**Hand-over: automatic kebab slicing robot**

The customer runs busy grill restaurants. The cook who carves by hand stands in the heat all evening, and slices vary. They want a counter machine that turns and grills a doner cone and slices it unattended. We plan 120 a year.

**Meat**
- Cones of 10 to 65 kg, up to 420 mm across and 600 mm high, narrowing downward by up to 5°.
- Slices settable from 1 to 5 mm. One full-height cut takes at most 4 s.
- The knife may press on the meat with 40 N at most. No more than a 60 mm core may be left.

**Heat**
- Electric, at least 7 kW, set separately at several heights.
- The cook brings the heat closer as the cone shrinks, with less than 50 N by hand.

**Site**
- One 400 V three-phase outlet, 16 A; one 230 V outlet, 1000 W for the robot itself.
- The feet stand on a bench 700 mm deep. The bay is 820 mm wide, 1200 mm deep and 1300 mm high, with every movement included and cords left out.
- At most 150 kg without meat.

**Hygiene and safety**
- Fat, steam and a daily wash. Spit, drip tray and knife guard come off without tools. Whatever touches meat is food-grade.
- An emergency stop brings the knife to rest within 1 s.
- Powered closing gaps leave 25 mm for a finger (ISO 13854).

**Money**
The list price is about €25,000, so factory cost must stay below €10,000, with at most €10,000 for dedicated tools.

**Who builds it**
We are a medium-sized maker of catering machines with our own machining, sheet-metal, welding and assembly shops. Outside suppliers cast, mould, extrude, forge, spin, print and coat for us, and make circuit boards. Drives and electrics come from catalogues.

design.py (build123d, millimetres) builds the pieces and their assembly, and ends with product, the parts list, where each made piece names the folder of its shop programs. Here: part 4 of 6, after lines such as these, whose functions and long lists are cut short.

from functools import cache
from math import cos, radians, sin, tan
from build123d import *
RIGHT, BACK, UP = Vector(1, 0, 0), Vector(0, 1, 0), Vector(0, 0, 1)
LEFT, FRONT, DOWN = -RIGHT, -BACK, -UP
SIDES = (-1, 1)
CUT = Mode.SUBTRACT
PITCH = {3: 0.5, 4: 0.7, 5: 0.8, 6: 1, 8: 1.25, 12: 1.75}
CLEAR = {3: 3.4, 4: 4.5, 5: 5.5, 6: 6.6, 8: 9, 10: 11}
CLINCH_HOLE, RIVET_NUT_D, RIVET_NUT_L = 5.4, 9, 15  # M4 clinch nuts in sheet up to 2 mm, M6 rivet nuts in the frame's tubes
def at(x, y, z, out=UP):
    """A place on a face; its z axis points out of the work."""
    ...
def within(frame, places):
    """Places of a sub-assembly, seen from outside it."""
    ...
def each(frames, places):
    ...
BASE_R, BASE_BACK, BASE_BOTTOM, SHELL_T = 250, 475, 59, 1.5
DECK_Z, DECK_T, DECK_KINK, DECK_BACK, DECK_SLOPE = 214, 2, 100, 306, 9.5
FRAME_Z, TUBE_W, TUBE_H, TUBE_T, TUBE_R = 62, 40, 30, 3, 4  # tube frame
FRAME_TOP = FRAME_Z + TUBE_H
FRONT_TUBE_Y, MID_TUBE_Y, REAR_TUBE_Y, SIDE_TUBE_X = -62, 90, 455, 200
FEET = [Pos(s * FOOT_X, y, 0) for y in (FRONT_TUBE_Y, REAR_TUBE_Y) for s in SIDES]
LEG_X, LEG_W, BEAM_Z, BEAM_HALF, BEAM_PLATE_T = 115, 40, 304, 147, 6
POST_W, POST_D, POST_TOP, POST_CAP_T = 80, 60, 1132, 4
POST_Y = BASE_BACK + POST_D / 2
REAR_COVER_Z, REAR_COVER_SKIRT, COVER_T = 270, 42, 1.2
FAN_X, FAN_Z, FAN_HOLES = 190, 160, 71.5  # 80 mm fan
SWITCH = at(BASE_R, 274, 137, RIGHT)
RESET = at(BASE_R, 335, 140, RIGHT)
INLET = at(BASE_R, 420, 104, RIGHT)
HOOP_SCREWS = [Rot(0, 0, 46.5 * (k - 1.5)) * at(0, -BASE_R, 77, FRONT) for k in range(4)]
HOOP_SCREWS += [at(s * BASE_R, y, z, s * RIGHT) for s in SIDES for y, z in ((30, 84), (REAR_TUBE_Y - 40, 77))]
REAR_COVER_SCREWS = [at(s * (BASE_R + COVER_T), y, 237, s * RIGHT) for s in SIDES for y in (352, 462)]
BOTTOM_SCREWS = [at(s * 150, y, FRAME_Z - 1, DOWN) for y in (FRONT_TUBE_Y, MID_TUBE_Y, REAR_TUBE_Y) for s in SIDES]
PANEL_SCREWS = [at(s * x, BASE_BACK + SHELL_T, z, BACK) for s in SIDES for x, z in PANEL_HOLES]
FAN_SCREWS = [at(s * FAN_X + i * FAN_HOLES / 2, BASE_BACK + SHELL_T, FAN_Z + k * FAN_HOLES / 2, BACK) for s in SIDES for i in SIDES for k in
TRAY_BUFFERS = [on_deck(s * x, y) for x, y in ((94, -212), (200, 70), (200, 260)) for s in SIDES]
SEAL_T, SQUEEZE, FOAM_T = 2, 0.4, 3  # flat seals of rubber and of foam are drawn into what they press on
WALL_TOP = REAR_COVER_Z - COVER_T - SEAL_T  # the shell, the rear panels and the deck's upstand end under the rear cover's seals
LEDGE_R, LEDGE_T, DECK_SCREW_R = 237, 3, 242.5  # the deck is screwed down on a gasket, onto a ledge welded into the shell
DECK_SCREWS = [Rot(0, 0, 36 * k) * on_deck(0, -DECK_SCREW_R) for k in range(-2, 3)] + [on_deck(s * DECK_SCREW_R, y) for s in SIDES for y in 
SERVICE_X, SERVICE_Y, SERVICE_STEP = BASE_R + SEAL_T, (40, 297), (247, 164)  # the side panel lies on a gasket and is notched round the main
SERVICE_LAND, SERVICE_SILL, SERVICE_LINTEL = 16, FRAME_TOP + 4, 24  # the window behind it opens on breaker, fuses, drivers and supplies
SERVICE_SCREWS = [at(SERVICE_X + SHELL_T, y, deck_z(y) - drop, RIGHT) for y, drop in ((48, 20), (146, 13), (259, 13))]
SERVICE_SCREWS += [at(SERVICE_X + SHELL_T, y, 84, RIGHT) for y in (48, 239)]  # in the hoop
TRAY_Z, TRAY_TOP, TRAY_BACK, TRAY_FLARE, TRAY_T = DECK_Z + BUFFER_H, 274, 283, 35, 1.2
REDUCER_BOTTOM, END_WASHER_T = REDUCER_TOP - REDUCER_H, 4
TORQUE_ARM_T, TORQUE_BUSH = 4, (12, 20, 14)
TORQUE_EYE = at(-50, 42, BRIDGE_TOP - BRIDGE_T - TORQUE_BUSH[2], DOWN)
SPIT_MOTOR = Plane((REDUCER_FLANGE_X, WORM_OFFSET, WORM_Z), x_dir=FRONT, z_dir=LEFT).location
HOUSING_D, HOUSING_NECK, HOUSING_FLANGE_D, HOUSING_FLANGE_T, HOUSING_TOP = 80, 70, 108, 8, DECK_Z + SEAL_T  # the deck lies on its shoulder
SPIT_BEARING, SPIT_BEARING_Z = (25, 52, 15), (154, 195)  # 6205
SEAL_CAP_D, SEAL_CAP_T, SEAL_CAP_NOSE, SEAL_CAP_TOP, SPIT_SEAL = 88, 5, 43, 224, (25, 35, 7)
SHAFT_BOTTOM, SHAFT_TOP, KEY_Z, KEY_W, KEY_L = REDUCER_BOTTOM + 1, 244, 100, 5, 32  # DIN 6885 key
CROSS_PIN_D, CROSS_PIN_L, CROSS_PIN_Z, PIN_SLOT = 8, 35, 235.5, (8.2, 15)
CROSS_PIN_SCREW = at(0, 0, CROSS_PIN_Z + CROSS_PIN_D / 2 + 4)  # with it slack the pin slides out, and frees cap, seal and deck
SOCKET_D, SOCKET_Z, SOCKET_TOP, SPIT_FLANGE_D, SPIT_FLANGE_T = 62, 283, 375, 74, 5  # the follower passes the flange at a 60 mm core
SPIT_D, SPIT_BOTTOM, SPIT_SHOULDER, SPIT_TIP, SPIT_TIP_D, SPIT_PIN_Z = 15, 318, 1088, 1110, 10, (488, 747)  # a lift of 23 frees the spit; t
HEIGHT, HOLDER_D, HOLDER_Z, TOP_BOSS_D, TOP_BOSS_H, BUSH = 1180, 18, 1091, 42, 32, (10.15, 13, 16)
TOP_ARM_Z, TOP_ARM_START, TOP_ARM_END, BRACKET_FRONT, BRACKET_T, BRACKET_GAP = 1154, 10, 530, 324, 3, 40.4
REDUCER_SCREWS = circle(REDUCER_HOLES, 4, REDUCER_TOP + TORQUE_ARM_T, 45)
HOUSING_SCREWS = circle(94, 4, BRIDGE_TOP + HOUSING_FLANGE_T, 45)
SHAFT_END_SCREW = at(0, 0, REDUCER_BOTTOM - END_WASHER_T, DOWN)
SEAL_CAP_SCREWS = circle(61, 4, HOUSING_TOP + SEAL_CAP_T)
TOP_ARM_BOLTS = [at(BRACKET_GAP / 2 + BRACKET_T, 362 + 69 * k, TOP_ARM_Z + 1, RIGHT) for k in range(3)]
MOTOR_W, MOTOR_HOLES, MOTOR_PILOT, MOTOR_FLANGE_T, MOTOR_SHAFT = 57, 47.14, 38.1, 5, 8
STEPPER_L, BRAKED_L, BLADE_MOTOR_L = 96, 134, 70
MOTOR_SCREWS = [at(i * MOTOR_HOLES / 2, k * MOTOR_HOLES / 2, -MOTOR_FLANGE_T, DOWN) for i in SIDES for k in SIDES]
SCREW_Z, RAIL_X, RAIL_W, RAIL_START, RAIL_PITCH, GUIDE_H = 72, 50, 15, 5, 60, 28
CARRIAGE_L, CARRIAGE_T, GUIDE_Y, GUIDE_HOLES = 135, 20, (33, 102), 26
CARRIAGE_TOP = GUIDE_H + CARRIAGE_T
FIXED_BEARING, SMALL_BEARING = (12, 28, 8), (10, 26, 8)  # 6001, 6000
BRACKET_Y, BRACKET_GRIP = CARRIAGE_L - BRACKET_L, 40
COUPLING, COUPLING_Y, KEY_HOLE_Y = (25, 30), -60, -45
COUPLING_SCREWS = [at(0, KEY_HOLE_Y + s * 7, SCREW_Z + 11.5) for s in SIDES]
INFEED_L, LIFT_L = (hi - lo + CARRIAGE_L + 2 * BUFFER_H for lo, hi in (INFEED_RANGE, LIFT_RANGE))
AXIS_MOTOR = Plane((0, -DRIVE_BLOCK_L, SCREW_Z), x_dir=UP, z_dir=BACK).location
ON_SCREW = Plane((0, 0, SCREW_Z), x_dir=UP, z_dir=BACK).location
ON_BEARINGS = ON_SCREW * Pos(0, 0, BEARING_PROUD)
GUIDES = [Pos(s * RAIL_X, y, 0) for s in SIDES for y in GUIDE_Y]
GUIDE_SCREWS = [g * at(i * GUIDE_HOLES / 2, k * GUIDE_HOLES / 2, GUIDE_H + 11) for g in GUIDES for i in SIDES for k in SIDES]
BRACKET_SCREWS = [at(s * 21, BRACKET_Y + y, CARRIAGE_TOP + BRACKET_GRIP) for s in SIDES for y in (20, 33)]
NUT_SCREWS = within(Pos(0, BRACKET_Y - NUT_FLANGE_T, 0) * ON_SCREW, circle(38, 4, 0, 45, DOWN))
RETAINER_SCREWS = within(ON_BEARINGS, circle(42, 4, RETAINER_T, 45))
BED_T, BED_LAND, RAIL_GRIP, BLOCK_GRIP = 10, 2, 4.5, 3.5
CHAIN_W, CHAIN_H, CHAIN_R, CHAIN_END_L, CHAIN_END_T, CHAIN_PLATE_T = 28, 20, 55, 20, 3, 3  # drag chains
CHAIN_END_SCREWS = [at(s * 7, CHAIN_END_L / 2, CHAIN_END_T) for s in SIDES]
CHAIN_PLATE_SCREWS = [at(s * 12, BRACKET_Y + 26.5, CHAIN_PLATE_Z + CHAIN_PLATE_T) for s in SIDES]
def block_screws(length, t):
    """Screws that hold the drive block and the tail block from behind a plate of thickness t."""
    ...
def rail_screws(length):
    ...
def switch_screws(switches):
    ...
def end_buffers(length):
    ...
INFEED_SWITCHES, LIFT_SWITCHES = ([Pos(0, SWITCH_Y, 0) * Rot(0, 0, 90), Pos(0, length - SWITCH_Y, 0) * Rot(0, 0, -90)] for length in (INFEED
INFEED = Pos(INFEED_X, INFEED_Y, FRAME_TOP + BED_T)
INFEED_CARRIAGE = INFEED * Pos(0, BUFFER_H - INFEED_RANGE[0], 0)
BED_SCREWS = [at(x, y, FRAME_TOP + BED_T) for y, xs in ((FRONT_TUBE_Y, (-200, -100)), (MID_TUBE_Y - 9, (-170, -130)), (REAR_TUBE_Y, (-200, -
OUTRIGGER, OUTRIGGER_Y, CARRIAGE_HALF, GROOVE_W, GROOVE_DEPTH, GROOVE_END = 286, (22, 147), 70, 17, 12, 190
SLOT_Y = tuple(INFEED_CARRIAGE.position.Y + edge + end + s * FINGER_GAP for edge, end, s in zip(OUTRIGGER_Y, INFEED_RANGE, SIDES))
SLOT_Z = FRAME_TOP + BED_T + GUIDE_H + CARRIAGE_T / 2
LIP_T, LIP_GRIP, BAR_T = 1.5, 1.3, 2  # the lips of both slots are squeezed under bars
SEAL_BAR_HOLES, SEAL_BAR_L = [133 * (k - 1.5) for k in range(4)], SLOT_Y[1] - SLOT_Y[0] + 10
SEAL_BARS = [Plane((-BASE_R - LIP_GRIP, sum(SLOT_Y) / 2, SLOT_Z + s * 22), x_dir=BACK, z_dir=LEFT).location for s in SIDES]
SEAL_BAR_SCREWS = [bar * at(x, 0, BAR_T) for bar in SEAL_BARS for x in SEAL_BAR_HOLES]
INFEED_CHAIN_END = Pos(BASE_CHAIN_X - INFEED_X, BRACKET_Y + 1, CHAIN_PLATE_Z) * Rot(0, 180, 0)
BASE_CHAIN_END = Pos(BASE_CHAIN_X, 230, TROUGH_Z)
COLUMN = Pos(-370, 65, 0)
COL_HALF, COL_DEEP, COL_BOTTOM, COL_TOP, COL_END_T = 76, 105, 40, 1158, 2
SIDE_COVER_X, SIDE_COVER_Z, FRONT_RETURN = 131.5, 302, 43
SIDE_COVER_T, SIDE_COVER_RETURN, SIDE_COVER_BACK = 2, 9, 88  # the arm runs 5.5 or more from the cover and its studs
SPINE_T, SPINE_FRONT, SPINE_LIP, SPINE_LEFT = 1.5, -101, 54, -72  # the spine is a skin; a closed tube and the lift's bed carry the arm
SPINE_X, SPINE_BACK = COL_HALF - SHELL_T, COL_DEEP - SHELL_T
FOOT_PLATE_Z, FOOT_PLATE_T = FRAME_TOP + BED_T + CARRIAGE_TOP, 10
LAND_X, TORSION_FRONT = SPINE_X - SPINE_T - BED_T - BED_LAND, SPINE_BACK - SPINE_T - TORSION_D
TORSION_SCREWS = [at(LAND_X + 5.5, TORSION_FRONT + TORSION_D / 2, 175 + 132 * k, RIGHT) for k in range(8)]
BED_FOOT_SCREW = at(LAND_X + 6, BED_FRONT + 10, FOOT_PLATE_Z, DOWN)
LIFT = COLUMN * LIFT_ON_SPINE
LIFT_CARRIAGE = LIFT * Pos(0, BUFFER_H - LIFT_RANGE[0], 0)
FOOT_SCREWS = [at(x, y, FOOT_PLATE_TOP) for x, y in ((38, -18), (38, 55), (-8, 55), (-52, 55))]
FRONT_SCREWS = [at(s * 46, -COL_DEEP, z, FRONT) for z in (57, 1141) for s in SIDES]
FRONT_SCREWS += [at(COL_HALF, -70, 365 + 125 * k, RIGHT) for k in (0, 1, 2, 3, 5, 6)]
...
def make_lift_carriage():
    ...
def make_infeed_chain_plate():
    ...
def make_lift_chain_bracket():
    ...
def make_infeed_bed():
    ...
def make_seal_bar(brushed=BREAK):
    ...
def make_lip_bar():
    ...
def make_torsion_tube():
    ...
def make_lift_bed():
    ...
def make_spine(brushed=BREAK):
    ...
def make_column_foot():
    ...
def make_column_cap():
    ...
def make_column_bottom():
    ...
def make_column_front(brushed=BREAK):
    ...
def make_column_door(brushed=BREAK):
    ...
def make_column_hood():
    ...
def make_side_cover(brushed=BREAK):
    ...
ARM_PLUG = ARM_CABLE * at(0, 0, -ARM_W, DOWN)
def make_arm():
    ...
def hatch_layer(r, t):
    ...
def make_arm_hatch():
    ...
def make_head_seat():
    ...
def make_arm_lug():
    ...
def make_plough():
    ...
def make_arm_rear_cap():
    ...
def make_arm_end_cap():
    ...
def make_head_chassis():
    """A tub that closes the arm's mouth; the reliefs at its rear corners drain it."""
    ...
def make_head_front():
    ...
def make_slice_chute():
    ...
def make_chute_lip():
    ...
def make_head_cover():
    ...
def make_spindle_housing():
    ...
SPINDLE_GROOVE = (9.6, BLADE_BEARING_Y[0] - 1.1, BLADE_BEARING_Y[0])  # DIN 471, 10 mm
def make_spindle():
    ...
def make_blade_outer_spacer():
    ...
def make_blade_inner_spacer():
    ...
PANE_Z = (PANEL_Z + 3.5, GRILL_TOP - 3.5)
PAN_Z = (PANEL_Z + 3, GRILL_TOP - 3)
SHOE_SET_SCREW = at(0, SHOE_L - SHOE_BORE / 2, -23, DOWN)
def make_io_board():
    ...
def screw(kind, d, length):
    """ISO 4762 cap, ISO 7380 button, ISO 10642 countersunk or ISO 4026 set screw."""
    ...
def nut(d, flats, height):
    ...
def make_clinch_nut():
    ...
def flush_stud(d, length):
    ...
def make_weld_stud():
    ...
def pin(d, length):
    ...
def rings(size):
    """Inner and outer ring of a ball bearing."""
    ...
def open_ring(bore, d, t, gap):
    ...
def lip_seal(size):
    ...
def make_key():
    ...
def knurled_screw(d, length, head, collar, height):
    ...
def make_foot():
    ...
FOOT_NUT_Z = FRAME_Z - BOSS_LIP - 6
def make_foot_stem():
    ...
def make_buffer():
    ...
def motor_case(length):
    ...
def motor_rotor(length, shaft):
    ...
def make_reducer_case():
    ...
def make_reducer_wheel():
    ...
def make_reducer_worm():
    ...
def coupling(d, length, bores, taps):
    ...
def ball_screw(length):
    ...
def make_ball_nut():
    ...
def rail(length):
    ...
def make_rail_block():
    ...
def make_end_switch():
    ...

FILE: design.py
def make_follower_bush():
    with BuildPart() as p:
        turn([(STUB_D, 0), (10, 0), (10, CHASSIS_T), (15, CHASSIS_T), (15, CHASSIS_T + 0.9), (STUB_D, CHASSIS_T + 0.9)])
    return p.part


def make_release_pin():
    d, shoulder = RELEASE_D - 0.1, RELEASE_POINT - RELEASE_L
    with BuildPart() as p:
        add(knurled_screw(8, -shoulder, 18, 4, 12))
        turn([(0, -RELEASE_L), (d - 1, -RELEASE_L), (d, 0.5 - RELEASE_L), (d, shoulder), (0, shoulder)])
    return p.part


def make_guard_switch():
    with BuildPart() as p:
        turn([(0, -32), (12, -32), (12, 4, 0.5), (0, 4)])
    return p.part


def make_head_socket():
    with BuildPart() as p:
        turn([(0, -SOCKET_L), (6, -SOCKET_L), (6, -6), (8, -6), (8, 0), (9, 0), (10, 0.5), (10, 8), (8, 8), (8, 2), (0, 2)])
    return p.part


def make_head_plug():
    with BuildPart() as p:
        turn([(0, 2.5), (8, 2.5), (8, 8), (10, 8), (10, 14), (9, 14), (9, 24, 2), (0, 24)])
        rod(7, -PLUG_OUTLET.position.X, 0, PLUG_OUTLET)
    return p.part

def make_hatch_seal():
    """It is stuck behind the hatch."""
    with BuildPart() as p:
        hatch_layer(HATCH_R + SHELL_T, FOAM_T)
        drill([on_hatch(0)], HAND_HOLE, ARM_W / 2)
        drill(HATCH_SCREWS, 4, ARM_W / 2)
    return p.part


def make_guard_magnet():
    with BuildPart() as p:
        hexagon(11, 0, 5)
        rod(4, -CHASSIS_T, 0)
    return p.part


def make_head_seal():
    """The cover's front edge presses on it."""
    with BuildPart() as p:
        path = [(FRONT_HALF - 0.5, FRONT_BOTTOM + 2), (FRONT_HALF - 0.5, BOX_HIGH + 1, SHELL_T), (0.5 - FRONT_HALF, BOX_HIGH + 1, SHELL_T), (0.5 - FRONT_HALF, FRONT_BOTTOM + 2)]
        extrude(folded(across_y(BELL_FRONT), path, FRONT_HALF - 0.5 - CHASSIS_HALF), amount=SEAL_T + SQUEEZE)
    return p.part


def make_grommet(hole, wall, bore):
    with BuildPart() as p:
        turn([(bore, 1), (hole + 3, 1), (hole + 3, 0), (hole, 0), (hole, -wall), (hole + 3, -wall), (hole + 3, -wall - 1), (bore, -wall - 1)])
    return p.part


def make_boot():
    """A grommet that is closed by a flat cap."""
    with BuildPart() as p:
        add(make_grommet(BOOT_HOLE, GRILL_T, 8))
        turn([(0, 1.5), (8, 1.5), (8, 1), (BOOT_HOLE, 1), (BOOT_HOLE - 2, 2.5), (0, 2.5)])
    return p.part


def make_torque_bush():
    bore, d, length = TORQUE_BUSH
    with BuildPart() as p:
        turn([(bore, 2), (d - 1, 2), (d + SQUEEZE, 3), (d + SQUEEZE, length - 2), (bore, length - 2)])
    return p.part


REAR_SEAL_Y = REAR_TUBE_Y - 30


def make_cover_seal():
    """It is stuck under the rear cover, and presses on the deck's upstand and the shell's walls."""
    y = DECK_BACK - DECK_T - 1
    with BuildPart() as p:
        block(-BASE_R, BASE_R, y, REAR_SEAL_Y, WALL_TOP + SEAL_T - FOAM_T, WALL_TOP + SEAL_T)
        block(8 - BASE_R, BASE_R - 8, y + 8, BASE_BACK, 0, REAR_COVER_Z, CUT)
    return p.part


def make_deck_seal():
    """It is stuck under the deck's rim and behind its upstand, and presses on ledge and shell."""
    with BuildPart() as p:
        extrude(horseshoe(FRAME_TOP, BASE_R, BASE_R - LEDGE_R, BASE_BACK), amount=REAR_COVER_Z - FRAME_TOP)
        deck_layer(DECK_T, DECK_T + FOAM_T, Mode.INTERSECT)
        drill(DECK_SCREWS, 4, DECK_T + FOAM_T + 1)
    return p.part


def make_service_seal():
    """It is stuck behind the side panel."""
    with BuildPart() as p:
        extrude(service_outline(SERVICE_X, 0, SERVICE_SILL - 20, UNDER_DECK), amount=-FOAM_T)
        service_window()
        drill(SERVICE_SCREWS, 4, SHELL_T + FOAM_T + 1)
    return p.part


def make_rear_seal():
    """It lies under the rear cover, on the rear panels, and hugs the legs and the post; it is slit behind each leg."""
    z, half = WALL_TOP, LEG_W / 2 - SQUEEZE
    with BuildPart() as p:
        block(0.5 - BASE_R, BASE_R - 0.5, REAR_SEAL_Y, BASE_BACK + 5, z, z + SEAL_T + SQUEEZE)
        block(SQUEEZE - POST_W / 2, POST_W / 2 - SQUEEZE, BASE_BACK + SQUEEZE, POST_Y, z, REAR_COVER_Z, CUT)
        for s in SIDES:
            extrude(rectangle(level(z), s * LEG_X - half, s * LEG_X + half, REAR_TUBE_Y - half, REAR_TUBE_Y + half, TUBE_R), amount=2 * SEAL_T, mode=CUT)
    return p.part


def make_chain_end():
    """The cables are tied to it."""
    with BuildPart() as p:
        block(-CHAIN_W / 2, CHAIN_W / 2, 0, CHAIN_END_L, 0, CHAIN_H)
        block(2.5 - CHAIN_W / 2, CHAIN_W / 2 - 2.5, 0, CHAIN_END_L, CHAIN_END_T, CHAIN_H, CUT)
        drill(CHAIN_END_SCREWS, CLEAR[3], CHAIN_END_T + 1)
    return p.part


def make_cable_grip():
    """It fills the carriage's groove from inside the base to inside the column."""
    with BuildPart() as p:
        block(-30, 30, -GROOVE_W / 2, GROOVE_W / 2, -GROOVE_DEPTH, 0)
        drill([at(30, s * 4, HYBRID_Z - FOOT_PLATE_Z, RIGHT) for s in SIDES], 0.9 * HYBRID_D, 61)
    return p.part


def slot_lip(s):
    """One of the two lips that close the arm's slot in a V; it is drawn parted where the arm stands."""
    middle, half, gap = SPINE_X + SPACER_L / 2, SPACER_L / 2, ARM_H / 2 + PLOUGH_H + 0.5
    path = [(middle + s * half, LIP_Y + 5), (middle + s * half, LIP_Y - 7), (middle + s * 1.3, LIP_Y - 7 - half + 1.3)][::-s]
    with BuildPart() as p:
        extrude(folded(level(SIDE_COVER_Z), path, LIP_T), amount=LIP_BAR_L)
        block(middle - ARM_W / 2 - 1, middle + ARM_W / 2 + 1, -COL_DEEP, 0, ARM_Z - gap, ARM_Z + gap, CUT)
        drill(LIP_STUDS, STUD_FLANGE[0], 1, -2)
    return p.part


def make_slot_seal():
    """Two rubber lips that meet in a V before the slot; they are drawn parted where the carriage stands."""
    front, back = (INFEED_CARRIAGE.position.Y + y for y in OUTRIGGER_Y)
    half, root = CARRIAGE_T / 2 + 0.3, 14
    path = [(-BASE_R, SLOT_Z - 2 * root), (-BASE_R, SLOT_Z - root), (-BASE_R - root, SLOT_Z), (-BASE_R, SLOT_Z + root), (-BASE_R, SLOT_Z + 2 * root)]
    with BuildPart() as p:
        extrude(folded(across_y((sum(SLOT_Y) + SEAL_BAR_L) / 2), path, LIP_T), amount=SEAL_BAR_L)
        block(-BASE_R - 2 * root, -BASE_R, *SLOT_Y, SLOT_Z - 0.3, SLOT_Z + 0.3, CUT)
        block(-BASE_R - 2 * root, -BASE_R, front - 0.3, back + 0.3, SLOT_Z - half, SLOT_Z + half, CUT)
        drill(SEAL_BAR_SCREWS, CLEAR[4], BAR_T + LIP_T + 1)
    return p.part


def make_hex_spacer():
    with BuildPart() as p:
        hexagon(10, 0, SPACER_L)
        rod(5, -10, 0)
        drill([at(0, 0, SPACER_L)], 5, 10)
    return p.part


SCREEN_TAPS = [at(s * 44, k * 86, 0) for s in SIDES for k in SIDES]


def make_screen():
    with BuildPart() as p:
        extrude(rectangle(Plane.XY, -SCREEN_W / 2, SCREEN_W / 2, -SCREEN_H / 2, SCREEN_H / 2, 3), amount=SHELL_T + 4)
        extrude(rectangle(level(-2), -SCREEN_W / 2 - 3, SCREEN_W / 2 + 3, -93, 93, 3), amount=2)
        block(-52, 52, -66, 66, -28, 0)
        for z in SIDES:
            block(-52, 52, *sorted((z * 79, z * 93)), -7, 0)
        extrude(rectangle(level(SHELL_T + 3), -49, 42, -60, 60), amount=1, mode=CUT)
        drill(SCREEN_TAPS, 4, 8)
    return p.part


def make_screen_overlay():
    with BuildPart() as p:
        block(-49, 42, -60, 60, SHELL_T + 3, SHELL_T + 4)
        block(-39, 15, -47, 49, 0, 9, CUT)
    return p.part


def make_screen_glass():
    with BuildPart() as p:
        block(-39, 15, -47, 49, SHELL_T + 3, SHELL_T + 3.8)
    return p.part


def panel_head(profile):
    """The front part of a 22 mm operator: its threaded barrel passes the panel."""
    with BuildPart() as p:
        turn([(0, -12), (22, -12), (22, 0), *profile])
    return p.part


def operator_cap(profile):
    with BuildPart() as p:
        turn(profile)
    return p.part


CONTACTS_BACK = SHELL_T + 44


def contact_block():
    """It is screwed onto an operator's barrel, behind the panel."""
    with BuildPart() as p:
        rod(30, -SHELL_T - 12, -SHELL_T)
        extrude(rectangle(level(-CONTACTS_BACK), -16, 16, -16, 16, 2), amount=CONTACTS_BACK - SHELL_T - 11)
        rod(22, -SHELL_T - 12, 0, mode=CUT)
    return p.part


def make_main_switch():
    with BuildPart() as p:
        rod(22, -12, 0)
        extrude(rectangle(Plane.XY, -24, 24, -24, 24, 3), amount=5)
        rod(38, 5, 14)
        extrude(rectangle(level(14), -20, 20, -7, 7, 5), amount=18)
    return p.part


def gland(d, flats, height, bore):
    with BuildPart() as p:
        hexagon(flats, 0, 4)
        turn([(0, -8), (d, -8), (d, 1), (flats - 1, 1), (flats - 1, height, flats / 4), (0, height)])
        rod(bore, -9, height - 10, mode=CUT)
        rod(0.8 * bore, 0, height, mode=CUT)  # the seal squeezes the cord
    return p.part


def make_lamp():
    with BuildPart() as p:
        turn([(0, -26), (10, -26), (10, -12), (12, -12), (12, 0), (15, 0), (15, 3, 1.5), (0, 3)])
    return p.part


def make_type_plate():
    with BuildPart() as p:
        extrude(rectangle(across_x(), -48, 48, -38, 38, 3), amount=0.5)
    return p.part


def unit(size, fins=0):
    """A cased electrical unit with an ear and a terminal block at each end."""
    length, w, h = size
    with BuildPart() as p:
        block(-length / 2, length / 2, -w / 2, w / 2, 0, 2)
        block(22 - length / 2, length / 2 - 22, -w / 2, w / 2, 0, h)
        block(9 - length / 2, length / 2 - 9, 3 - w / 2, w / 2 - 3, 0, h - 8)
        for k in range(fins):
            y = (k + 0.5) * w / fins - w / 2
            block(22 - length / 2, length / 2 - 22, y - 2, y + 2, h - 5, h, CUT)
        drill(ears(Location(), size), CLEAR[4], 3)
    return p.part


def din_rail(length):
    side = [(12.5, 1), (12.5, 7.5), (17.5, 7.5), (17.5, 6.5), (13.5, 6.5), (13.5, 0)]  # EN 60715, 35 x 7.5
    with BuildPart() as p:
        extrude(outline(across_y(length / 2), side + [(-x, z) for x, z in side[::-1]]), amount=length)
        drill([at(0, s * (length / 2 - 6), 1) for s in SIDES], CLEAR[4], 2)
    return p.part


def din_unit(width, height, reach=42, step=26):
    side = [(17, 5.5), (17, 6.5), (17.5, 6.5), (17.5, 7.5)], [(reach, 5.5), (reach, height - step), (reach - 20, height - step), (reach - 20, height)]
    half = side[0][::-1] + side[1]
    with BuildPart() as p:
        extrude(outline(across_y(width / 2), half + [(-x, z) for x, z in half[::-1]]), amount=width)
    return p.part


TERMINAL_H, TERMINAL_REACH, TERMINAL_STEP = 50, 30, 12


def terminal_row(poles, partition=0):
    """Clip-on terminals of these widths; the first may be a partition that stands out all round."""
    width, reach = sum(poles), TERMINAL_REACH
    with BuildPart() as p:
        add(din_unit(width, TERMINAL_H, reach, TERMINAL_STEP))
        for k in range(1, len(poles)):
            y = sum(poles[:k]) - width / 2
            block(-reach, reach, y - 0.2, y + 0.2, TERMINAL_H - 2, TERMINAL_H, CUT)
        if partition:
            block(-reach - partition, reach + partition, -width / 2, poles[0] - 0.2 - width / 2, 8, TERMINAL_H + partition)
    return p.part


FAN_TAPS = [at(i * FAN_HOLES / 2, k * FAN_HOLES / 2, 0) for i in SIDES for k in SIDES]


def fan_frame(depth, blades):
    with BuildPart() as p:
        extrude(rectangle(level(-depth), -40, 40, -40, 40, 3), amount=depth)
        rod(76, -depth, 0, mode=CUT)
        rod(30 if blades else 76, 2 - depth, -2)
        for k in range(blades):
            with Locations(Rot(0, 0, 360 * k / blades) * Pos(26, 0, -depth / 2) * Rot(35, 0, 0)):
                Box(25, 18, 1.2)
        drill(FAN_TAPS, 4, depth + 1)
    return p.part


def make_guide_shaft():
    with BuildPart() as p:
        rod(SLIDE_D, 0, SLIDE_L)
        tap([at(0, 0, SLIDE_L)], 6, SLIDE_THREAD)
    return p.part


def make_pane():
    with BuildPart() as p:
        block(-PANE_HALF, PANE_HALF, COVER_T + TAPE_T, COVER_T + TAPE_T + PANE_T, *PANE_Z)
    return p.part


def make_pane_tape():
    half, back = PANE_HALF + TAPE_T, COVER_T + PANE_T + 2 * TAPE_T
    with BuildPart() as p:
        block(-half, half, COVER_T, back, PANE_Z[0] - TAPE_T, PANE_Z[1] + TAPE_T)
        block(6 - PANE_HALF, PANE_HALF - 6, 0, back, PANE_Z[0] + 6, PANE_Z[1] - 6, CUT)
        add(make_pane(), mode=CUT)
    return p.part


def make_insulation():
    """A tray that is open toward the window."""
    y, half = PANEL_D - PAN_T, PAN_HALF - 2.5
    with BuildPart() as p:
        block(-half, half, BOARD_RIM_Y, y, PAN_Z[0] + 2, PAN_Z[1] - 2)
        block(-WINDOW_HALF, WINDOW_HALF, 0, y - BOARD_DEPTH, PANEL_Z + WINDOW_RIM, GRILL_TOP - WINDOW_RIM, CUT)
        drill(ELEMENT_LEGS, ELEMENT_COLLAR + 1, BOARD_DEPTH + 2)
        drill(ELEMENT_STUDS, 8, BOARD_DEPTH + 2)
        with Locations(*[Pos(s.position) for s in PAN_SCREWS]):
            Box(15, 2 * PANEL_D, 14, mode=CUT)
    return p.part


def make_element():
    top, r, x = (ELEMENT_PASSES - 1) * ELEMENT_PITCH / 2, ELEMENT_PITCH / 2, ELEMENT_HALF
    turns = [(s, 0, top - ELEMENT_PITCH * (k + i)) for k in range(ELEMENT_PASSES - 1) for s in [x - 9 if k % 2 else -x] for i in (0, 1)]
    end, strap_x, board = PANEL_D - ELEMENT_Y + COLD_END, ELEMENT_STUD.position.X, -PAN_T - BOARD_DEPTH - 0.2
    with BuildPart() as p:
        with BuildLine() as path:
            FilletPolyline((x, end, ELEMENT_LEG), (x, 0, ELEMENT_LEG), (x, 0, top), *turns, (x, 0, -top), (x, 0, -ELEMENT_LEG), (x, end, -ELEMENT_LEG), radius=r - 0.1)
        with BuildSketch(Plane((x, end, ELEMENT_LEG), z_dir=BACK)) as section:
            Circle(ELEMENT_D / 2)
        sweep(section.sketch, path.wire())
        for leg in ELEMENT_ENDS:
            rod(ELEMENT_COLLAR + 4, board - 1, board, leg)
            rod(ELEMENT_COLLAR, -PAN_T - 3, -PAN_T, leg)
            rod(10, -PAN_T, ELEMENT_THREAD - PAN_T, leg)
            rod(4, COLD_END, COLD_END + TERMINAL_L, leg)
        block(strap_x - 3, strap_x + 3, ELEMENT_D / 2 - 0.7, ELEMENT_D / 2 + 0.5, -top - ELEMENT_D / 2, top + ELEMENT_D / 2)
        rod(4, ELEMENT_D / 2 + ELEMENT_Y - PANEL_D, ELEMENT_THREAD - PAN_T, ELEMENT_STUD)
        rod(7, -PAN_T - 2, -PAN_T, ELEMENT_STUD)
    return p.part


REGULATOR_TAPS, LIMITER_TAPS = ([at(s * x, 0, -COVER_T) for s in SIDES] for x in (14, 39))


def make_regulator():
    with BuildPart() as p:
        extrude(rectangle(level(-COVER_T - 42), -23, 23, -23, 23, 3), amount=42)
        drill(REGULATOR_TAPS, 4, 8)
        rod(6.1, -20, 0, mode=CUT)
        rod(16.2, -20.1, -15.9, mode=CUT)
    return p.part


def make_regulator_shaft():
    with BuildPart() as p:
        rod(6, -17, 16)
        rod(16, -20, -16)
        block(1.6, 4, -4, 4, 2, 16, CUT)
    return p.part


def make_knob():
    with BuildPart() as p:
        turn([(0, 4), (KNOB_D - 8, 4), (KNOB_D - 8, 1), (KNOB_D, 1), (KNOB_D - 2, 9, 2), (0, 10)])
        extrude(rectangle(across_x(-5), 1 - KNOB_D / 2, KNOB_D / 2 - 1, 5, 23, 3), amount=10)
        add(make_regulator_shaft(), mode=CUT)
    return p.part


def make_limiter():
    with BuildPart() as p:
        block(-45, 45, -9, 9, -COVER_T - 7, -COVER_T)
        block(-25, 25, -28, 9, -COVER_T - 45, -COVER_T)
        rod(7, -27, 0, LIMITER.inverse() * LIMITER_RESET)
        drill(LIMITER_TAPS, 4, 8)
    return p.part


def thread(place, d, length, male=False, pitch=None):
    """A bought piece's thread, from a place on its face into the work."""
    return {"male": male, "d": d, "pitch": pitch or PITCH[d], "from": list(place.position), "to": list((place * Pos(0, 0, -length)).position)}


AXES, CARRIAGES, LENGTHS = (INFEED, LIFT), (INFEED_CARRIAGE, LIFT_CARRIAGE), (INFEED_L, LIFT_L)
HEAD_AXIS = HEAD * ON_BLADE
MOTORS = (SPIT_MOTOR, INFEED * AXIS_MOTOR, LIFT * AXIS_MOTOR, HEAD * BLADE_MOTOR)
OPERATORS = (COLUMN * STOP_BUTTON, COLUMN * START_BUTTON, RESET, SWITCH)
SLIDE_ENDS = [at(s * SLIDE_X, SLIDE_START + SLIDE_L, SLIDE_Z, BACK) for s in SIDES]
SPRING = FOLLOWER * GUIDE_PIN * Pos(0, 0, CHASSIS_T)
ON_COUPLING, ON_BLADE_COUPLING = ON_SCREW * Pos(0, 0, COUPLING_Y), ON_BLADE * Pos(0, 0, BLADE_COUPLING_Y)
COUPLING_TAPS, BLADE_COUPLING_TAPS = within(ON_COUPLING.inverse(), COUPLING_SCREWS), within(ON_BLADE_COUPLING.inverse(), BLADE_COUPLING_SCREWS)
DIN_UNITS = {"Breaker-1": (-54, 36, 76), "Contactor-1": (-24.75, 22.5, 86), "Contactor-2": (-2.25, 22.5, 86), "Safety relay-1": (20.25, 22.5, 100)}  # y, width, height
MAINS_TERMINALS = DIN_RAIL * Pos(0, 58, 0)
CHAIN_ENDS = (BASE_CHAIN_END, INFEED_CARRIAGE * INFEED_CHAIN_END, LIFT_CARRIAGE * LIFT_CHAIN_END, COLUMN * COLUMN_CHAIN_END)
EARTHS = (BASE_EARTH * Rot(180, 0, 0), COLUMN * EARTH_SCREW, GRILL_EARTH * Rot(180, 0, 0))


def behind(places, t):
    """The other side of a wall of thickness t, looking away from it."""
    return [place * Pos(0, 0, -t) * Rot(180, 0, 0) for place in places]


PLATE_T = PLATE_Z - FRAME_TOP
CLINCH_NUTS = {  # each sheet, and the places on its far side
    "Base shell-1": behind(REAR_COVER_SCREWS, COVER_T + SHELL_T) + behind(SEAL_BAR_SCREWS, BAR_T + LIP_GRIP + SHELL_T) + behind(SERVICE_SCREWS[:3], 2 * SHELL_T + SEAL_T),
    "Deck-1": behind(TRAY_BUFFERS, DECK_T),
    "Electrical plate-1": behind(BASE_UNIT_SCREWS, 2 + PLATE_T) + behind(DIN_SCREWS, 1 + PLATE_T),
    "Column bottom-1": behind(within(COLUMN, FRONT_SCREWS[:2]), SHELL_T + COL_END_T),
    "Column cap-1": behind(within(COLUMN, FRONT_SCREWS[2:4]), SHELL_T + COL_END_T),
    "Slice chute-1": behind(within(HEAD * CHUTE_LIP, CHUTE_LIP_SCREWS), CHUTE_LIP_T + SHELL_T),
    "Grill floor-1": behind(BACK_SCREWS[:4], BACK_T + GRILL_T),
    "Grill back-1": behind(BACK_SCREWS[4:], BACK_T + GRILL_T),
    "Left cheek-1": behind(WING_SCREWS[:4], COVER_T + GRILL_T),
    "Right cheek-1": behind(WING_SCREWS[4:], COVER_T + GRILL_T) + behind(ears(GRILL_STRIP, STRIP), 2 + GRILL_T),
    **{f"Reflector pan-{n}": behind(within(panel, PAN_SCREWS), COVER_T + PAN_T) for n, panel in enumerate(PANELS, 1)},
}
CLINCH_SHEETS = [sheet for sheet, places in CLINCH_NUTS.items() for _ in places]

# Screws, all stainless A2: name, standard and size, places
SCREWS = {
    "Hoop screw": ("ISO7380 M4x6", HOOP_SCREWS),
    "Deck screw": ("ISO7380 M4x8", DECK_SCREWS),
    "Service panel screw": ("ISO7380 M4x10", SERVICE_SCREWS),
    "Rear cover screw": ("ISO7380 M4x6", REAR_COVER_SCREWS),
    "Bottom screw": ("ISO7380 M4x6", BOTTOM_SCREWS),
    "Rear panel screw": ("ISO7380 M4x6", PANEL_SCREWS),
    "Fan screw": ("ISO7380 M4x8", FAN_SCREWS),
    "Plate screw": ("ISO7380 M4x6", PLATE_SCREWS + CONTROL_SCREWS),
    "Base unit screw": ("ISO7380 M4x6", BASE_UNIT_SCREWS + DIN_SCREWS),
    "Earth screw": ("ISO7380 M4x10", EARTHS),
    "Reducer screw": ("ISO7380 M6x16", REDUCER_SCREWS),
    "Shaft end screw": ("ISO10642 M5x12", [SHAFT_END_SCREW]),
    "Torque arm bolt": ("ISO4762 M8x20", [TORQUE_EYE]),
    "Housing screw": ("ISO4762 M6x16", HOUSING_SCREWS),
    "Seal cap screw": ("ISO10642 M4x12", SEAL_CAP_SCREWS),
    "Cross pin screw": ("ISO4026 M5x4", [CROSS_PIN_SCREW]),
    "Top arm bolt": ("ISO4762 M8x55", TOP_ARM_BOLTS),
    "Motor screw": ("ISO4762 M4x12", each(MOTORS, MOTOR_SCREWS)),
    "Bed screw": ("ISO4762 M6x25", BED_SCREWS),
    "Infeed block screw": ("ISO4762 M6x16", within(INFEED, block_screws(INFEED_L, BLOCK_GRIP))),
    "Lift block screw": ("ISO7380 M6x25", within(LIFT, block_screws(LIFT_L, BED_T + SPINE_T))),
    "Infeed rail screw": ("ISO4762 M5x12", within(INFEED, rail_screws(INFEED_L))),
    "Lift rail screw": ("ISO4762 M5x12", within(LIFT, rail_screws(LIFT_L))),
    "Lift bed screw": ("ISO4762 M6x20", within(COLUMN, [*TORSION_SCREWS, BED_FOOT_SCREW])),
    "Seal bar screw": ("ISO7380 M4x8", SEAL_BAR_SCREWS),
    "Chain plate screw": ("ISO7380 M4x10", each(CARRIAGES, CHAIN_PLATE_SCREWS)),
    "Chain end screw": ("ISO7380 M3x6", each(CHAIN_ENDS[:3], CHAIN_END_SCREWS)),
    "Switch screw": ("ISO4762 M3x8", within(INFEED, switch_screws(INFEED_SWITCHES)) + within(LIFT, switch_screws(LIFT_SWITCHES))),
    "Retainer screw": ("ISO7380 M4x10", each(AXES, RETAINER_SCREWS)),
    "Coupling screw": ("ISO4026 M4x8", each(AXES, COUPLING_SCREWS)),
    "Blade coupling screw": ("ISO4026 M4x6", within(HEAD, BLADE_COUPLING_SCREWS)),
    "Carriage screw": ("ISO4762 M4x16", each(CARRIAGES, GUIDE_SCREWS)),
    "Bracket screw": ("ISO4762 M5x55", each(CARRIAGES, BRACKET_SCREWS)),
    "Ball nut screw": ("ISO4762 M5x20", each(CARRIAGES, NUT_SCREWS)),
    "Column bolt": ("ISO4762 M8x25", within(COLUMN, FOOT_SCREWS)),
    "Front screw": ("ISO7380 M4x12", within(COLUMN, FRONT_SCREWS)),
    "Door screw": ("ISO7380 M4x8", within(COLUMN, DOOR_SCREWS)),
    "Side cover screw": ("ISO7380 M5x10", within(COLUMN, SIDE_COVER_SCREWS)),
    "Screen screw": ("ISO7380 M4x8", within(COLUMN, SCREEN_SCREWS)),
    "Board screw": ("ISO7380 M4x6", within(COLUMN, BOARD_FRONT_SCREWS + BOARD_SCREWS)),
    "Column unit screw": ("ISO7380 M4x6", within(COLUMN, COLUMN_UNIT_SCREWS)),
    "Lug screw": ("ISO4762 M6x25", within(LIFT_CARRIAGE, LUG_SCREWS)),
    "Hatch screw": ("ISO7380 M4x12", HATCH_SCREWS),
    "Chute lip screw": ("ISO7380 M4x6", within(HEAD * CHUTE_LIP, CHUTE_LIP_SCREWS)),
    "Spindle housing screw": ("ISO7380 M5x16", within(HEAD, BELL_SCREWS)),
    "Head screw": ("ISO7380 M4x6", within(HEAD, GUARD_SCREWS + BOX_SCREWS + SHIELD_SCREWS)),

    "Sensor screw": ("ISO7380 M3x12", within(FOLLOWER, SENSOR_SCREWS)),
    "Clip screw": ("ISO7380 M4x10", each(PANELS, CLIP_SCREWS)),
    "Pan screw": ("ISO7380 M4x6", each(PANELS, PAN_SCREWS)),
    "Wing screw": ("ISO7380 M4x6", WING_SCREWS),
    "Back screw": ("ISO7380 M4x6", BACK_SCREWS),
    "Regulator screw": ("ISO7380 M4x6", REGULATOR_SCREWS + LIMITER_SCREWS),
    "Grill terminal screw": ("ISO7380 M4x6", ears(GRILL_STRIP, STRIP)),
    "Shoe screw": ("ISO4762 M6x16", each(SHOES, SHOE_SCREWS)),
    "Shoe set screw": ("ISO4026 M6x12", each(SHOES, [SHOE_SET_SCREW * Pos(0, 0, -1)])),
    "Guide block screw": ("ISO4762 M6x16", each(GUIDE_BLOCKS, GUIDE_BLOCK_SCREWS)),
    "Stop screw": ("ISO4762 M6x12", [end * Pos(0, 0, 3) for end in SLIDE_ENDS]),
}
# Contacts, threads in plastic and hot screws go in dry; the others have a locking patch
DRY_SCREWS = ("Earth screw", "Fan screw", "Screen screw", "Regulator screw", "Clip screw", "Pan screw", "Wing screw", "Back screw", "Grill terminal screw")


def put(piece, places):
    return [place * piece for place in places]


def screws(name):
    kind, size = SCREWS[name][0].split(" M")
    return put(screw(kind, *map(int, size.split("x"))), SCREWS[name][1])


if __name__ == "__main__":
    spit_rings, fixed_rings, small_rings = rings(SPIT_BEARING), rings(FIXED_BEARING), rings(SMALL_BEARING)
    spit_bearings = [Pos(0, 0, z) for z in SPIT_BEARING_Z]
    small_clip = open_ring(SPINDLE_GROOVE[0], 13.2, 1, 1.5)
    rivet_nuts = each(BED_SCREWS, [Pos(0, 0, -BED_T - RIVET_NUT_L)]) + [COLUMN * s * Pos(0, 0, LAND_X - s.position.X - RIVET_NUT_L) for s in TORSION_SCREWS]
    stud_nuts = [COLUMN * s * Pos(0, 0, t) for studs, t in ((LIP_STUDS, LIP_GRIP + BAR_T), (CHAIN_STUDS, CHAIN_END_T)) for s in studs]
    fixed_bearings = each(AXES, [ON_BEARINGS * Pos(0, 0, -k * FIXED_BEARING[2]) for k in (1, 2)])
    small_bearings = [axis * ON_BEARINGS * Pos(0, 0, length) for axis, length in zip(AXES, LENGTHS)] + [HEAD_AXIS * Pos(0, 0, y) for y in BLADE_BEARING_Y]
    buffers = TRAY_BUFFERS + [axis * b for axis, length in zip(AXES, LENGTHS) for b in end_buffers(length)]
    earth_seats = behind(EARTHS[:1], PLATE_T) + behind(EARTHS[1:2], SHELL_T) + behind(EARTHS[2:], GRILL_T) + each(PANELS, [PAN_EARTH * Pos(0, 0, PAN_T)])
    assembly = Compound(children=[
        make_front_tube(),  # Front tube-1
        make_middle_tube(),  # Middle tube-1
        make_rear_tube(),  # Rear tube-1
        *put(make_short_tube(), [Pos(s * SIDE_TUBE_X, FRONT_TUBE_Y + TUBE_W / 2, FRAME_Z) for s in SIDES]),  # Short tube
        *put(make_long_tube(), [Pos(s * SIDE_TUBE_X, MID_TUBE_Y + TUBE_W / 2, FRAME_Z) for s in SIDES]),  # Long tube
        make_hoop(),  # Hoop-1
        *put(make_foot_boss(), each(FEET, [Pos(0, 0, FRAME_Z)])),  # Foot boss
        make_bridge(),  # Bridge-1
        make_chain_trough(),  # Chain trough-1
        *put(make_leg(), [Pos(s * LEG_X, REAR_TUBE_Y, FRAME_TOP) for s in SIDES]),  # Grill support
        Pos(0, REAR_TUBE_Y, BEAM_Z + LEG_W / 2) * make_beam(),  # Beam-1
        *put(make_beam_plate(), GUIDE_BLOCKS),  # Beam plate
        Pos(0, POST_Y, FRAME_Z) * make_post(),  # Post-1
        Pos(0, POST_Y, POST_TOP) * make_post_cap(),  # Post cap-1
        make_arm_bracket(),  # Top arm bracket-1
        *put(sleeve(6, RIVET_NUT_D, RIVET_NUT_L), rivet_nuts),  # Rivet nut
        *put(make_clinch_nut(), sum(CLINCH_NUTS.values(), [])),  # Clinch nut
        *put(make_foot(), FEET),  # Foot pad
        *put(make_foot_stem(), FEET),  # Foot stem
        *put(nut(12, 18, 6), each(FEET, [Pos(0, 0, FOOT_NUT_Z)])),  # Foot nut
        make_base_shell(),  # Base shell-1
        make_deck_ledge(),  # Deck ledge-1
        make_service_panel(),  # Service panel-1
        make_service_seal(),  # Service seal-1
        make_slot_seal(),  # Slot seal-1
        *put(make_seal_bar(), SEAL_BARS),  # Seal bar
        make_deck(),  # Deck-1
        make_deck_seal(),  # Deck seal-1
        make_bottom_cover(),  # Bottom cover-1
        *put(make_rear_panel(), [Pos(0, BASE_BACK + SHELL_T / 2, 0) * Rot(0, 0, 90 - 90 * s) for s in SIDES]),  # Rear panel
        *put(make_vent_hood(), [Pos(s * FAN_X, BASE_BACK + SHELL_T, FAN_Z) for s in SIDES]),  # Vent hood
        make_rear_cover(),  # Rear cover-1
        make_cover_seal(),  # Cover seal-1
        make_rear_seal(),  # Rear seal-1
        at(-FAN_X, BASE_BACK, FAN_Z, BACK) * fan_frame(10, 0),  # Air filter-1
        at(FAN_X, BASE_BACK, FAN_Z, BACK) * fan_frame(25, 7),  # Fan-1
        Pos(SERVICE_X + SHELL_T, 160, 130) * make_type_plate(),  # Type plate-1
        *put(make_buffer(), buffers),  # Buffer
        make_tray_floor(),  # Tray floor-1
        make_tray_rim(),  # Tray rim-1
        Pos(0, 0, TRAY_Z + TRAY_T) * make_tray_collar(),  # Tray collar-1

        make_electrical_plate(),  # Electrical plate-1
        SUPPLY_48_AT * unit(SUPPLY_48, 8),  # Supply 48 V-1
        SUPPLY_24_AT * unit(SUPPLY_24, 5),  # Supply 24 V-1
        FILTER_AT * unit(FILTER),  # Mains filter-1
        *put(unit(DRIVER, 7), BASE_DRIVERS + [COLUMN * COLUMN_DRIVERS[0]]),  # Stepper driver
        COLUMN * COLUMN_DRIVERS[1] * unit(DRIVER, 5),  # Blade driver-1
        *put(unit(STRIP), [COLUMN * COLUMN_STRIP, GRILL_STRIP]),  # Terminal strip
        DIN_RAIL * din_rail(DIN_RAIL_L),  # DIN rail-1
        CONTROL_RAIL * din_rail(CONTROL_RAIL_L),  # Control rail-1
        DIN_RAIL * Pos(0, DIN_UNITS["Breaker-1"][0], 0) * din_unit(*DIN_UNITS["Breaker-1"][1:]),  # Breaker-1
        *put(din_unit(*DIN_UNITS["Contactor-1"][1:]), [DIN_RAIL * Pos(0, DIN_UNITS[f"Contactor-{n}"][0], 0) for n in (1, 2)]),  # Contactor
        DIN_RAIL * Pos(0, DIN_UNITS["Safety relay-1"][0], 0) * din_unit(*DIN_UNITS["Safety relay-1"][1:]),  # Safety relay-1
        MAINS_TERMINALS * terminal_row(MAINS_POLES, 12),  # Mains terminals-1
        CONTROL_RAIL * terminal_row(CONTROL_POLES),  # Base terminals-1
        *put(make_chain_end(), CHAIN_ENDS),  # Chain end
        INFEED_CARRIAGE * make_infeed_chain_plate(),  # Infeed chain plate-1
        LIFT_CARRIAGE * make_lift_chain_bracket(),  # Lift chain bracket-1
        INFEED_CARRIAGE * Pos(-118, CARRIAGE_L / 2, CARRIAGE_TOP) * make_cable_grip(),  # Cable grip-1
        *put(sleeve(4.3, 8, 0.5), earth_seats),  # Earth washer
        *put(nut(4, 7, 3.2), each(earth_seats, [Pos(0, 0, 0.5)])),  # Earth nut
        SWITCH * make_main_switch(),  # Main switch-1
        RESET * panel_head([(34, 0), (34, 18), (0, 18)]),  # Reset button-1
        RESET * operator_cap([(0, 18), (30, 18), (30, 22, 1.5), (0, 22)]),  # Reset button cap-1
        INLET * gland(16, 19, 25, 8),  # Mains gland-1
        *put(nut(16, 19, 4), behind([INLET], SHELL_T)),  # Mains gland nut

        make_reducer_case(),  # Spit reducer-1
        make_reducer_wheel(),  # Spit reducer wheel-1
        make_reducer_worm(),  # Spit reducer worm-1
        make_reducer_ring(),  # Reducer ring-1
        *put(make_torque_bush(), behind([TORQUE_EYE], 0)),  # Torque bush
        *put(sleeve(8.2, TORQUE_BUSH[0], TORQUE_BUSH[2]), behind([TORQUE_EYE], 0)),  # Torque bush sleeve
        Pos(0, 0, REDUCER_BOTTOM - END_WASHER_T) * make_end_washer(),  # End washer-1
        *put(motor_case(STEPPER_L), MOTORS[:2]),  # Stepper motor
        *put(motor_rotor(STEPPER_L, 21), MOTORS[:2]),  # Stepper rotor
        make_spit_housing(),  # Spit housing-1
        *put(spit_rings[0], spit_bearings),  # Spit bearing inner ring
        *put(spit_rings[1], spit_bearings),  # Spit bearing outer ring
        Pos(0, 0, SPIT_BEARING_Z[0] + SPIT_BEARING[2]) * make_spit_outer_spacer(),  # Spit outer spacer-1
        Pos(0, 0, SPIT_BEARING_Z[0] + SPIT_BEARING[2]) * make_spit_inner_spacer(),  # Spit inner spacer-1
        make_spit_shaft(),  # Spit shaft-1
        Pos(0, 0, CIRCLIP_GROOVE[2] - 1.2) * open_ring(CIRCLIP_GROOVE[0], 30, 1.2, 3),  # Circlip-1
        Pos(KEYWAY_X, 0, KEY_Z) * make_key(),  # Key-1
        make_seal_cap(),  # Seal cap-1
        Pos(0, 0, DECK_Z) * sleeve(HOUSING_NECK, SEAL_CAP_D, SEAL_T + SQUEEZE),  # Deck gasket-1
        Pos(0, 0, SEAL_CAP_TOP - SPIT_SEAL[2]) * lip_seal(SPIT_SEAL),  # Spit seal-1
        make_drive_head(),  # Drive head-1
        at(-CROSS_PIN_L / 2, 0, CROSS_PIN_Z, RIGHT) * pin(CROSS_PIN_D, CROSS_PIN_L),  # Cross pin-1
        make_spit_socket(),  # Spit socket-1
        Pos(0, 0, SOCKET_TOP) * make_spit_flange(),  # Spit flange-1
        make_spit_rod(),  # Spit rod-1
        make_spit_tip(),  # Spit tip-1
        *put(pin(6, 24), [at(0, 12, z, FRONT) for z in SPIT_PIN_Z]),  # Meat pin
        make_top_arm(),  # Top arm-1
        Pos(0, 0, TOP_BOSS_Z) * make_top_boss(),  # Top boss-1
        *put(make_crush_tube(), behind(TOP_ARM_BOLTS, BRACKET_T + (BRACKET_GAP - TUBE_W) / 2)),  # Crush tube
        *put(nut(8, 13, 6.8), behind(TOP_ARM_BOLTS, BRACKET_GAP + 2 * BRACKET_T)),  # Top arm nut
        make_top_holder(),  # Top holder-1
        Pos(0, 0, HOLDER_Z) * make_top_bush(),  # Top bush-1

        INFEED * make_infeed_bed(),  # Infeed bed-1
        *put(rail(INFEED_L), [INFEED * Pos(s * RAIL_X, 0, 0) for s in SIDES]),  # Infeed rail
        *put(make_rail_block(), within(INFEED_CARRIAGE, GUIDES)),  # Infeed rail block
        INFEED_CARRIAGE * make_infeed_carriage(),  # Infeed carriage-1
        INFEED * ON_BEARINGS * ball_screw(INFEED_L),  # Infeed ball screw-1
        INFEED_CARRIAGE * Pos(0, BRACKET_Y, 0) * Plane((0, 0, SCREW_Z), x_dir=LEFT, z_dir=BACK).location * make_ball_nut(),  # Infeed ball nut-1
        *put(rail(LIFT_L), [LIFT * Pos(s * RAIL_X, 0, 0) for s in SIDES]),  # Lift rail
        *put(make_rail_block(), within(LIFT_CARRIAGE, GUIDES)),  # Lift rail block
        LIFT_CARRIAGE * make_lift_carriage(),  # Lift carriage-1
        LIFT * ON_BEARINGS * ball_screw(LIFT_L),  # Lift ball screw-1
        LIFT_CARRIAGE * Pos(0, BRACKET_Y, 0) * Plane((0, 0, SCREW_Z), x_dir=LEFT, z_dir=BACK).location * make_ball_nut(),  # Lift ball nut-1
        MOTORS[2] * motor_case(BRAKED_L),  # Lift motor-1
        MOTORS[2] * motor_rotor(BRAKED_L, 21),  # Lift rotor-1
        *put(make_drive_block(), AXES),  # Drive block
        *put(make_tail_block(), [axis * Pos(0, length, 0) for axis, length in zip(AXES, LENGTHS)]),  # Tail block
        *put(make_nut_bracket(), CARRIAGES),  # Nut bracket
        *put(make_bearing_retainer(), each(AXES, [ON_BEARINGS])),  # Bearing retainer
        *put(fixed_rings[0], fixed_bearings),  # Screw bearing inner ring
        *put(fixed_rings[1], fixed_bearings),  # Screw bearing outer ring
        *put(small_rings[0], small_bearings),  # Small bearing inner ring
        *put(small_rings[1], small_bearings),  # Small bearing outer ring
        *put(nut(12, 18, 6), each(AXES, [ON_BEARINGS * Pos(0, 0, -2 * FIXED_BEARING[2] - 6)])),  # Screw lock nut
        *put(small_clip, [axis * ON_BEARINGS * Pos(0, 0, length + TAIL_GROOVE[1]) for axis, length in zip(AXES, LENGTHS)]),  # Tail clip
        *put(coupling(*COUPLING, (MOTOR_SHAFT, 10), COUPLING_TAPS), each(AXES, [ON_COUPLING])),  # Screw coupling
        *put(make_end_switch(), within(INFEED, INFEED_SWITCHES) + within(LIFT, LIFT_SWITCHES)),  # Limit switch

        COLUMN * make_spine(),  # Spine-1
        COLUMN * make_column_foot(),  # Column foot plate-1
        COLUMN * make_torsion_tube(),  # Torsion tube-1
        LIFT * make_lift_bed(),  # Lift bed-1
        COLUMN * make_column_cap(),  # Column cap-1
        COLUMN * make_column_bottom(),  # Column bottom-1
        COLUMN * make_column_front(),  # Column front-1
        COLUMN * make_column_door(),  # Column door-1
        COLUMN * COLUMN_HOOD * make_column_hood(),  # Column hood-1
        COLUMN * make_side_cover(),  # Side cover-1
        *put(make_hex_spacer(), [COLUMN * s * Pos(0, 0, -SIDE_COVER_T - SPACER_L) for s in COVER_SPACERS]),  # Cover spacer
        COLUMN * slot_lip(-1),  # Arm slot lip-1
        COLUMN * slot_lip(1),  # Cover slot lip-1
        *put(make_lip_bar(), [COLUMN * wall * Pos(0, 0, LIP_GRIP) for wall in LIP_WALLS]),  # Lip bar
        *put(flush_stud(3, 8), each(within(COLUMN, SPINE_STUDS), [Pos(0, 0, -SPINE_T)])),  # Spine stud
        *put(make_weld_stud(), within(COLUMN, LIP_STUDS[6:])),  # Weld stud
        *put(nut(3, 5.5, 2.4), stud_nuts),  # Stud nut
        *put(make_screen(), [screen := COLUMN * Plane((0, SHELL_T - COL_DEEP, SCREEN_Z), x_dir=RIGHT, z_dir=FRONT).location]),  # Touchscreen
        screen * make_screen_overlay(),  # Touchscreen overlay-1
        screen * make_screen_glass(),  # Touchscreen glass-1
        OPERATORS[0] * panel_head([(58, 0), (58, 1.5), (38, 1.5), (36, 20, 2), (22, 20), (22, 25), (0, 25)]),  # Emergency stop-1
        OPERATORS[0] * operator_cap([(0, 25), (38, 25), (40, 27), (40, 37, 5), (0, 41)]),  # Emergency stop mushroom-1
        OPERATORS[1] * panel_head([(33, 0), (33, 3), (30, 12), (0, 12)]),  # Start button-1
        OPERATORS[1] * operator_cap([(0, 12), (22, 12), (22, 14, 1), (0, 14)]),  # Start button lens-1
        OPERATORS[0] * contact_block(),  # Stop contact block-1
        OPERATORS[1] * contact_block(),  # Start contact block-1
        OPERATORS[2] * contact_block(),  # Reset contact block-1
        OPERATORS[3] * contact_block(),  # Main switch block-1
        COLUMN * BOARD * make_io_board(),  # IO board-1
        *put(nut(4, 7, BOARD_SPACER), [COLUMN * BOARD * Pos(x, y, -BOARD_SPACER) for x, y in BOARD_HOLES]),  # Board spacer

        make_arm(),  # Arm-1
        make_head_seat(),  # Head seat-1
        LIFT_CARRIAGE * make_arm_lug(),  # Arm lug-1
        LIFT_CARRIAGE * Pos(CABLE_BORE_X, LUG_Y, SLEEVE_END - SLEEVE_L) * sleeve(SLEEVE_D - 2, SLEEVE_D, SLEEVE_L),  # Cable sleeve-1
        *put(make_plough(), PLOUGHS),  # Plough
        Pos(ARM_X, ARM_REAR, ARM_Z) * make_arm_rear_cap(),  # Arm rear cap-1
        Pos(ARM_END, ARM_Y, ARM_Z) * make_arm_end_cap(),  # Arm end cap-1
        HEAD * make_head_chassis(),  # Head chassis-1
        HEAD * make_head_cover(),  # Head cover-1
        HEAD * make_head_front(),  # Head front-1
        HEAD * make_slice_chute(),  # Slice chute-1
        HEAD * CHUTE_LIP * make_chute_lip(),  # Chute lip-1
        HEAD * make_head_seal(),  # Head seal-1
        HEAD * MOTOR_GROMMET * make_grommet(11, CHASSIS_T, 6.8),  # Motor grommet-1
        ARM_PLUG * make_grommet(PULL_HOLE, ARM_T, 0),  # Arm plug-1
        *put(sleeve(4, HATCH_NUT_D, HATCH_NUT_L), behind(HATCH_SCREWS, SHELL_T + SEAL_T)),  # Hatch nut
        make_arm_hatch(),  # Arm hatch-1
        make_hatch_seal(),  # Hatch seal-1
        HEAD_SOCKETS[0] * make_head_socket(),  # Sensor socket-1
        HEAD_SOCKETS[1] * make_head_socket(),  # Switch socket-1
        *put(nut(8, 10, 2.5), behind(HEAD_SOCKETS, SHELL_T)),  # Socket nut
        HEAD_SOCKETS[0] * make_head_plug(),  # Sensor plug-1
        HEAD_SOCKETS[1] * make_head_plug(),  # Switch plug-1
        HEAD_AXIS * make_spindle_housing(),  # Spindle housing-1
        HEAD * at(-BELL_D / 2 + 7, BELL_KEY_Y, 0, LEFT) * pin(BELL_KEY_D + 0.6, 6),  # Blanking plug-1
        MOTORS[3] * motor_case(BLADE_MOTOR_L),  # Blade motor-1
        MOTORS[3] * motor_rotor(BLADE_MOTOR_L, 16),  # Blade rotor-1
        HEAD * ON_BLADE_COUPLING * coupling(*BLADE_COUPLING, (MOTOR_SHAFT, MOTOR_SHAFT), BLADE_COUPLING_TAPS),  # Blade coupling-1
        HEAD_AXIS * make_spindle(),  # Spindle-1
        HEAD_AXIS * Pos(0, 0, BLADE_BEARING_Y[0] + SMALL_BEARING[2]) * make_blade_outer_spacer(),  # Blade outer spacer-1
        HEAD_AXIS * Pos(0, 0, BLADE_BEARING_Y[0] + SMALL_BEARING[2]) * make_blade_inner_spacer(),  # Blade inner spacer-1
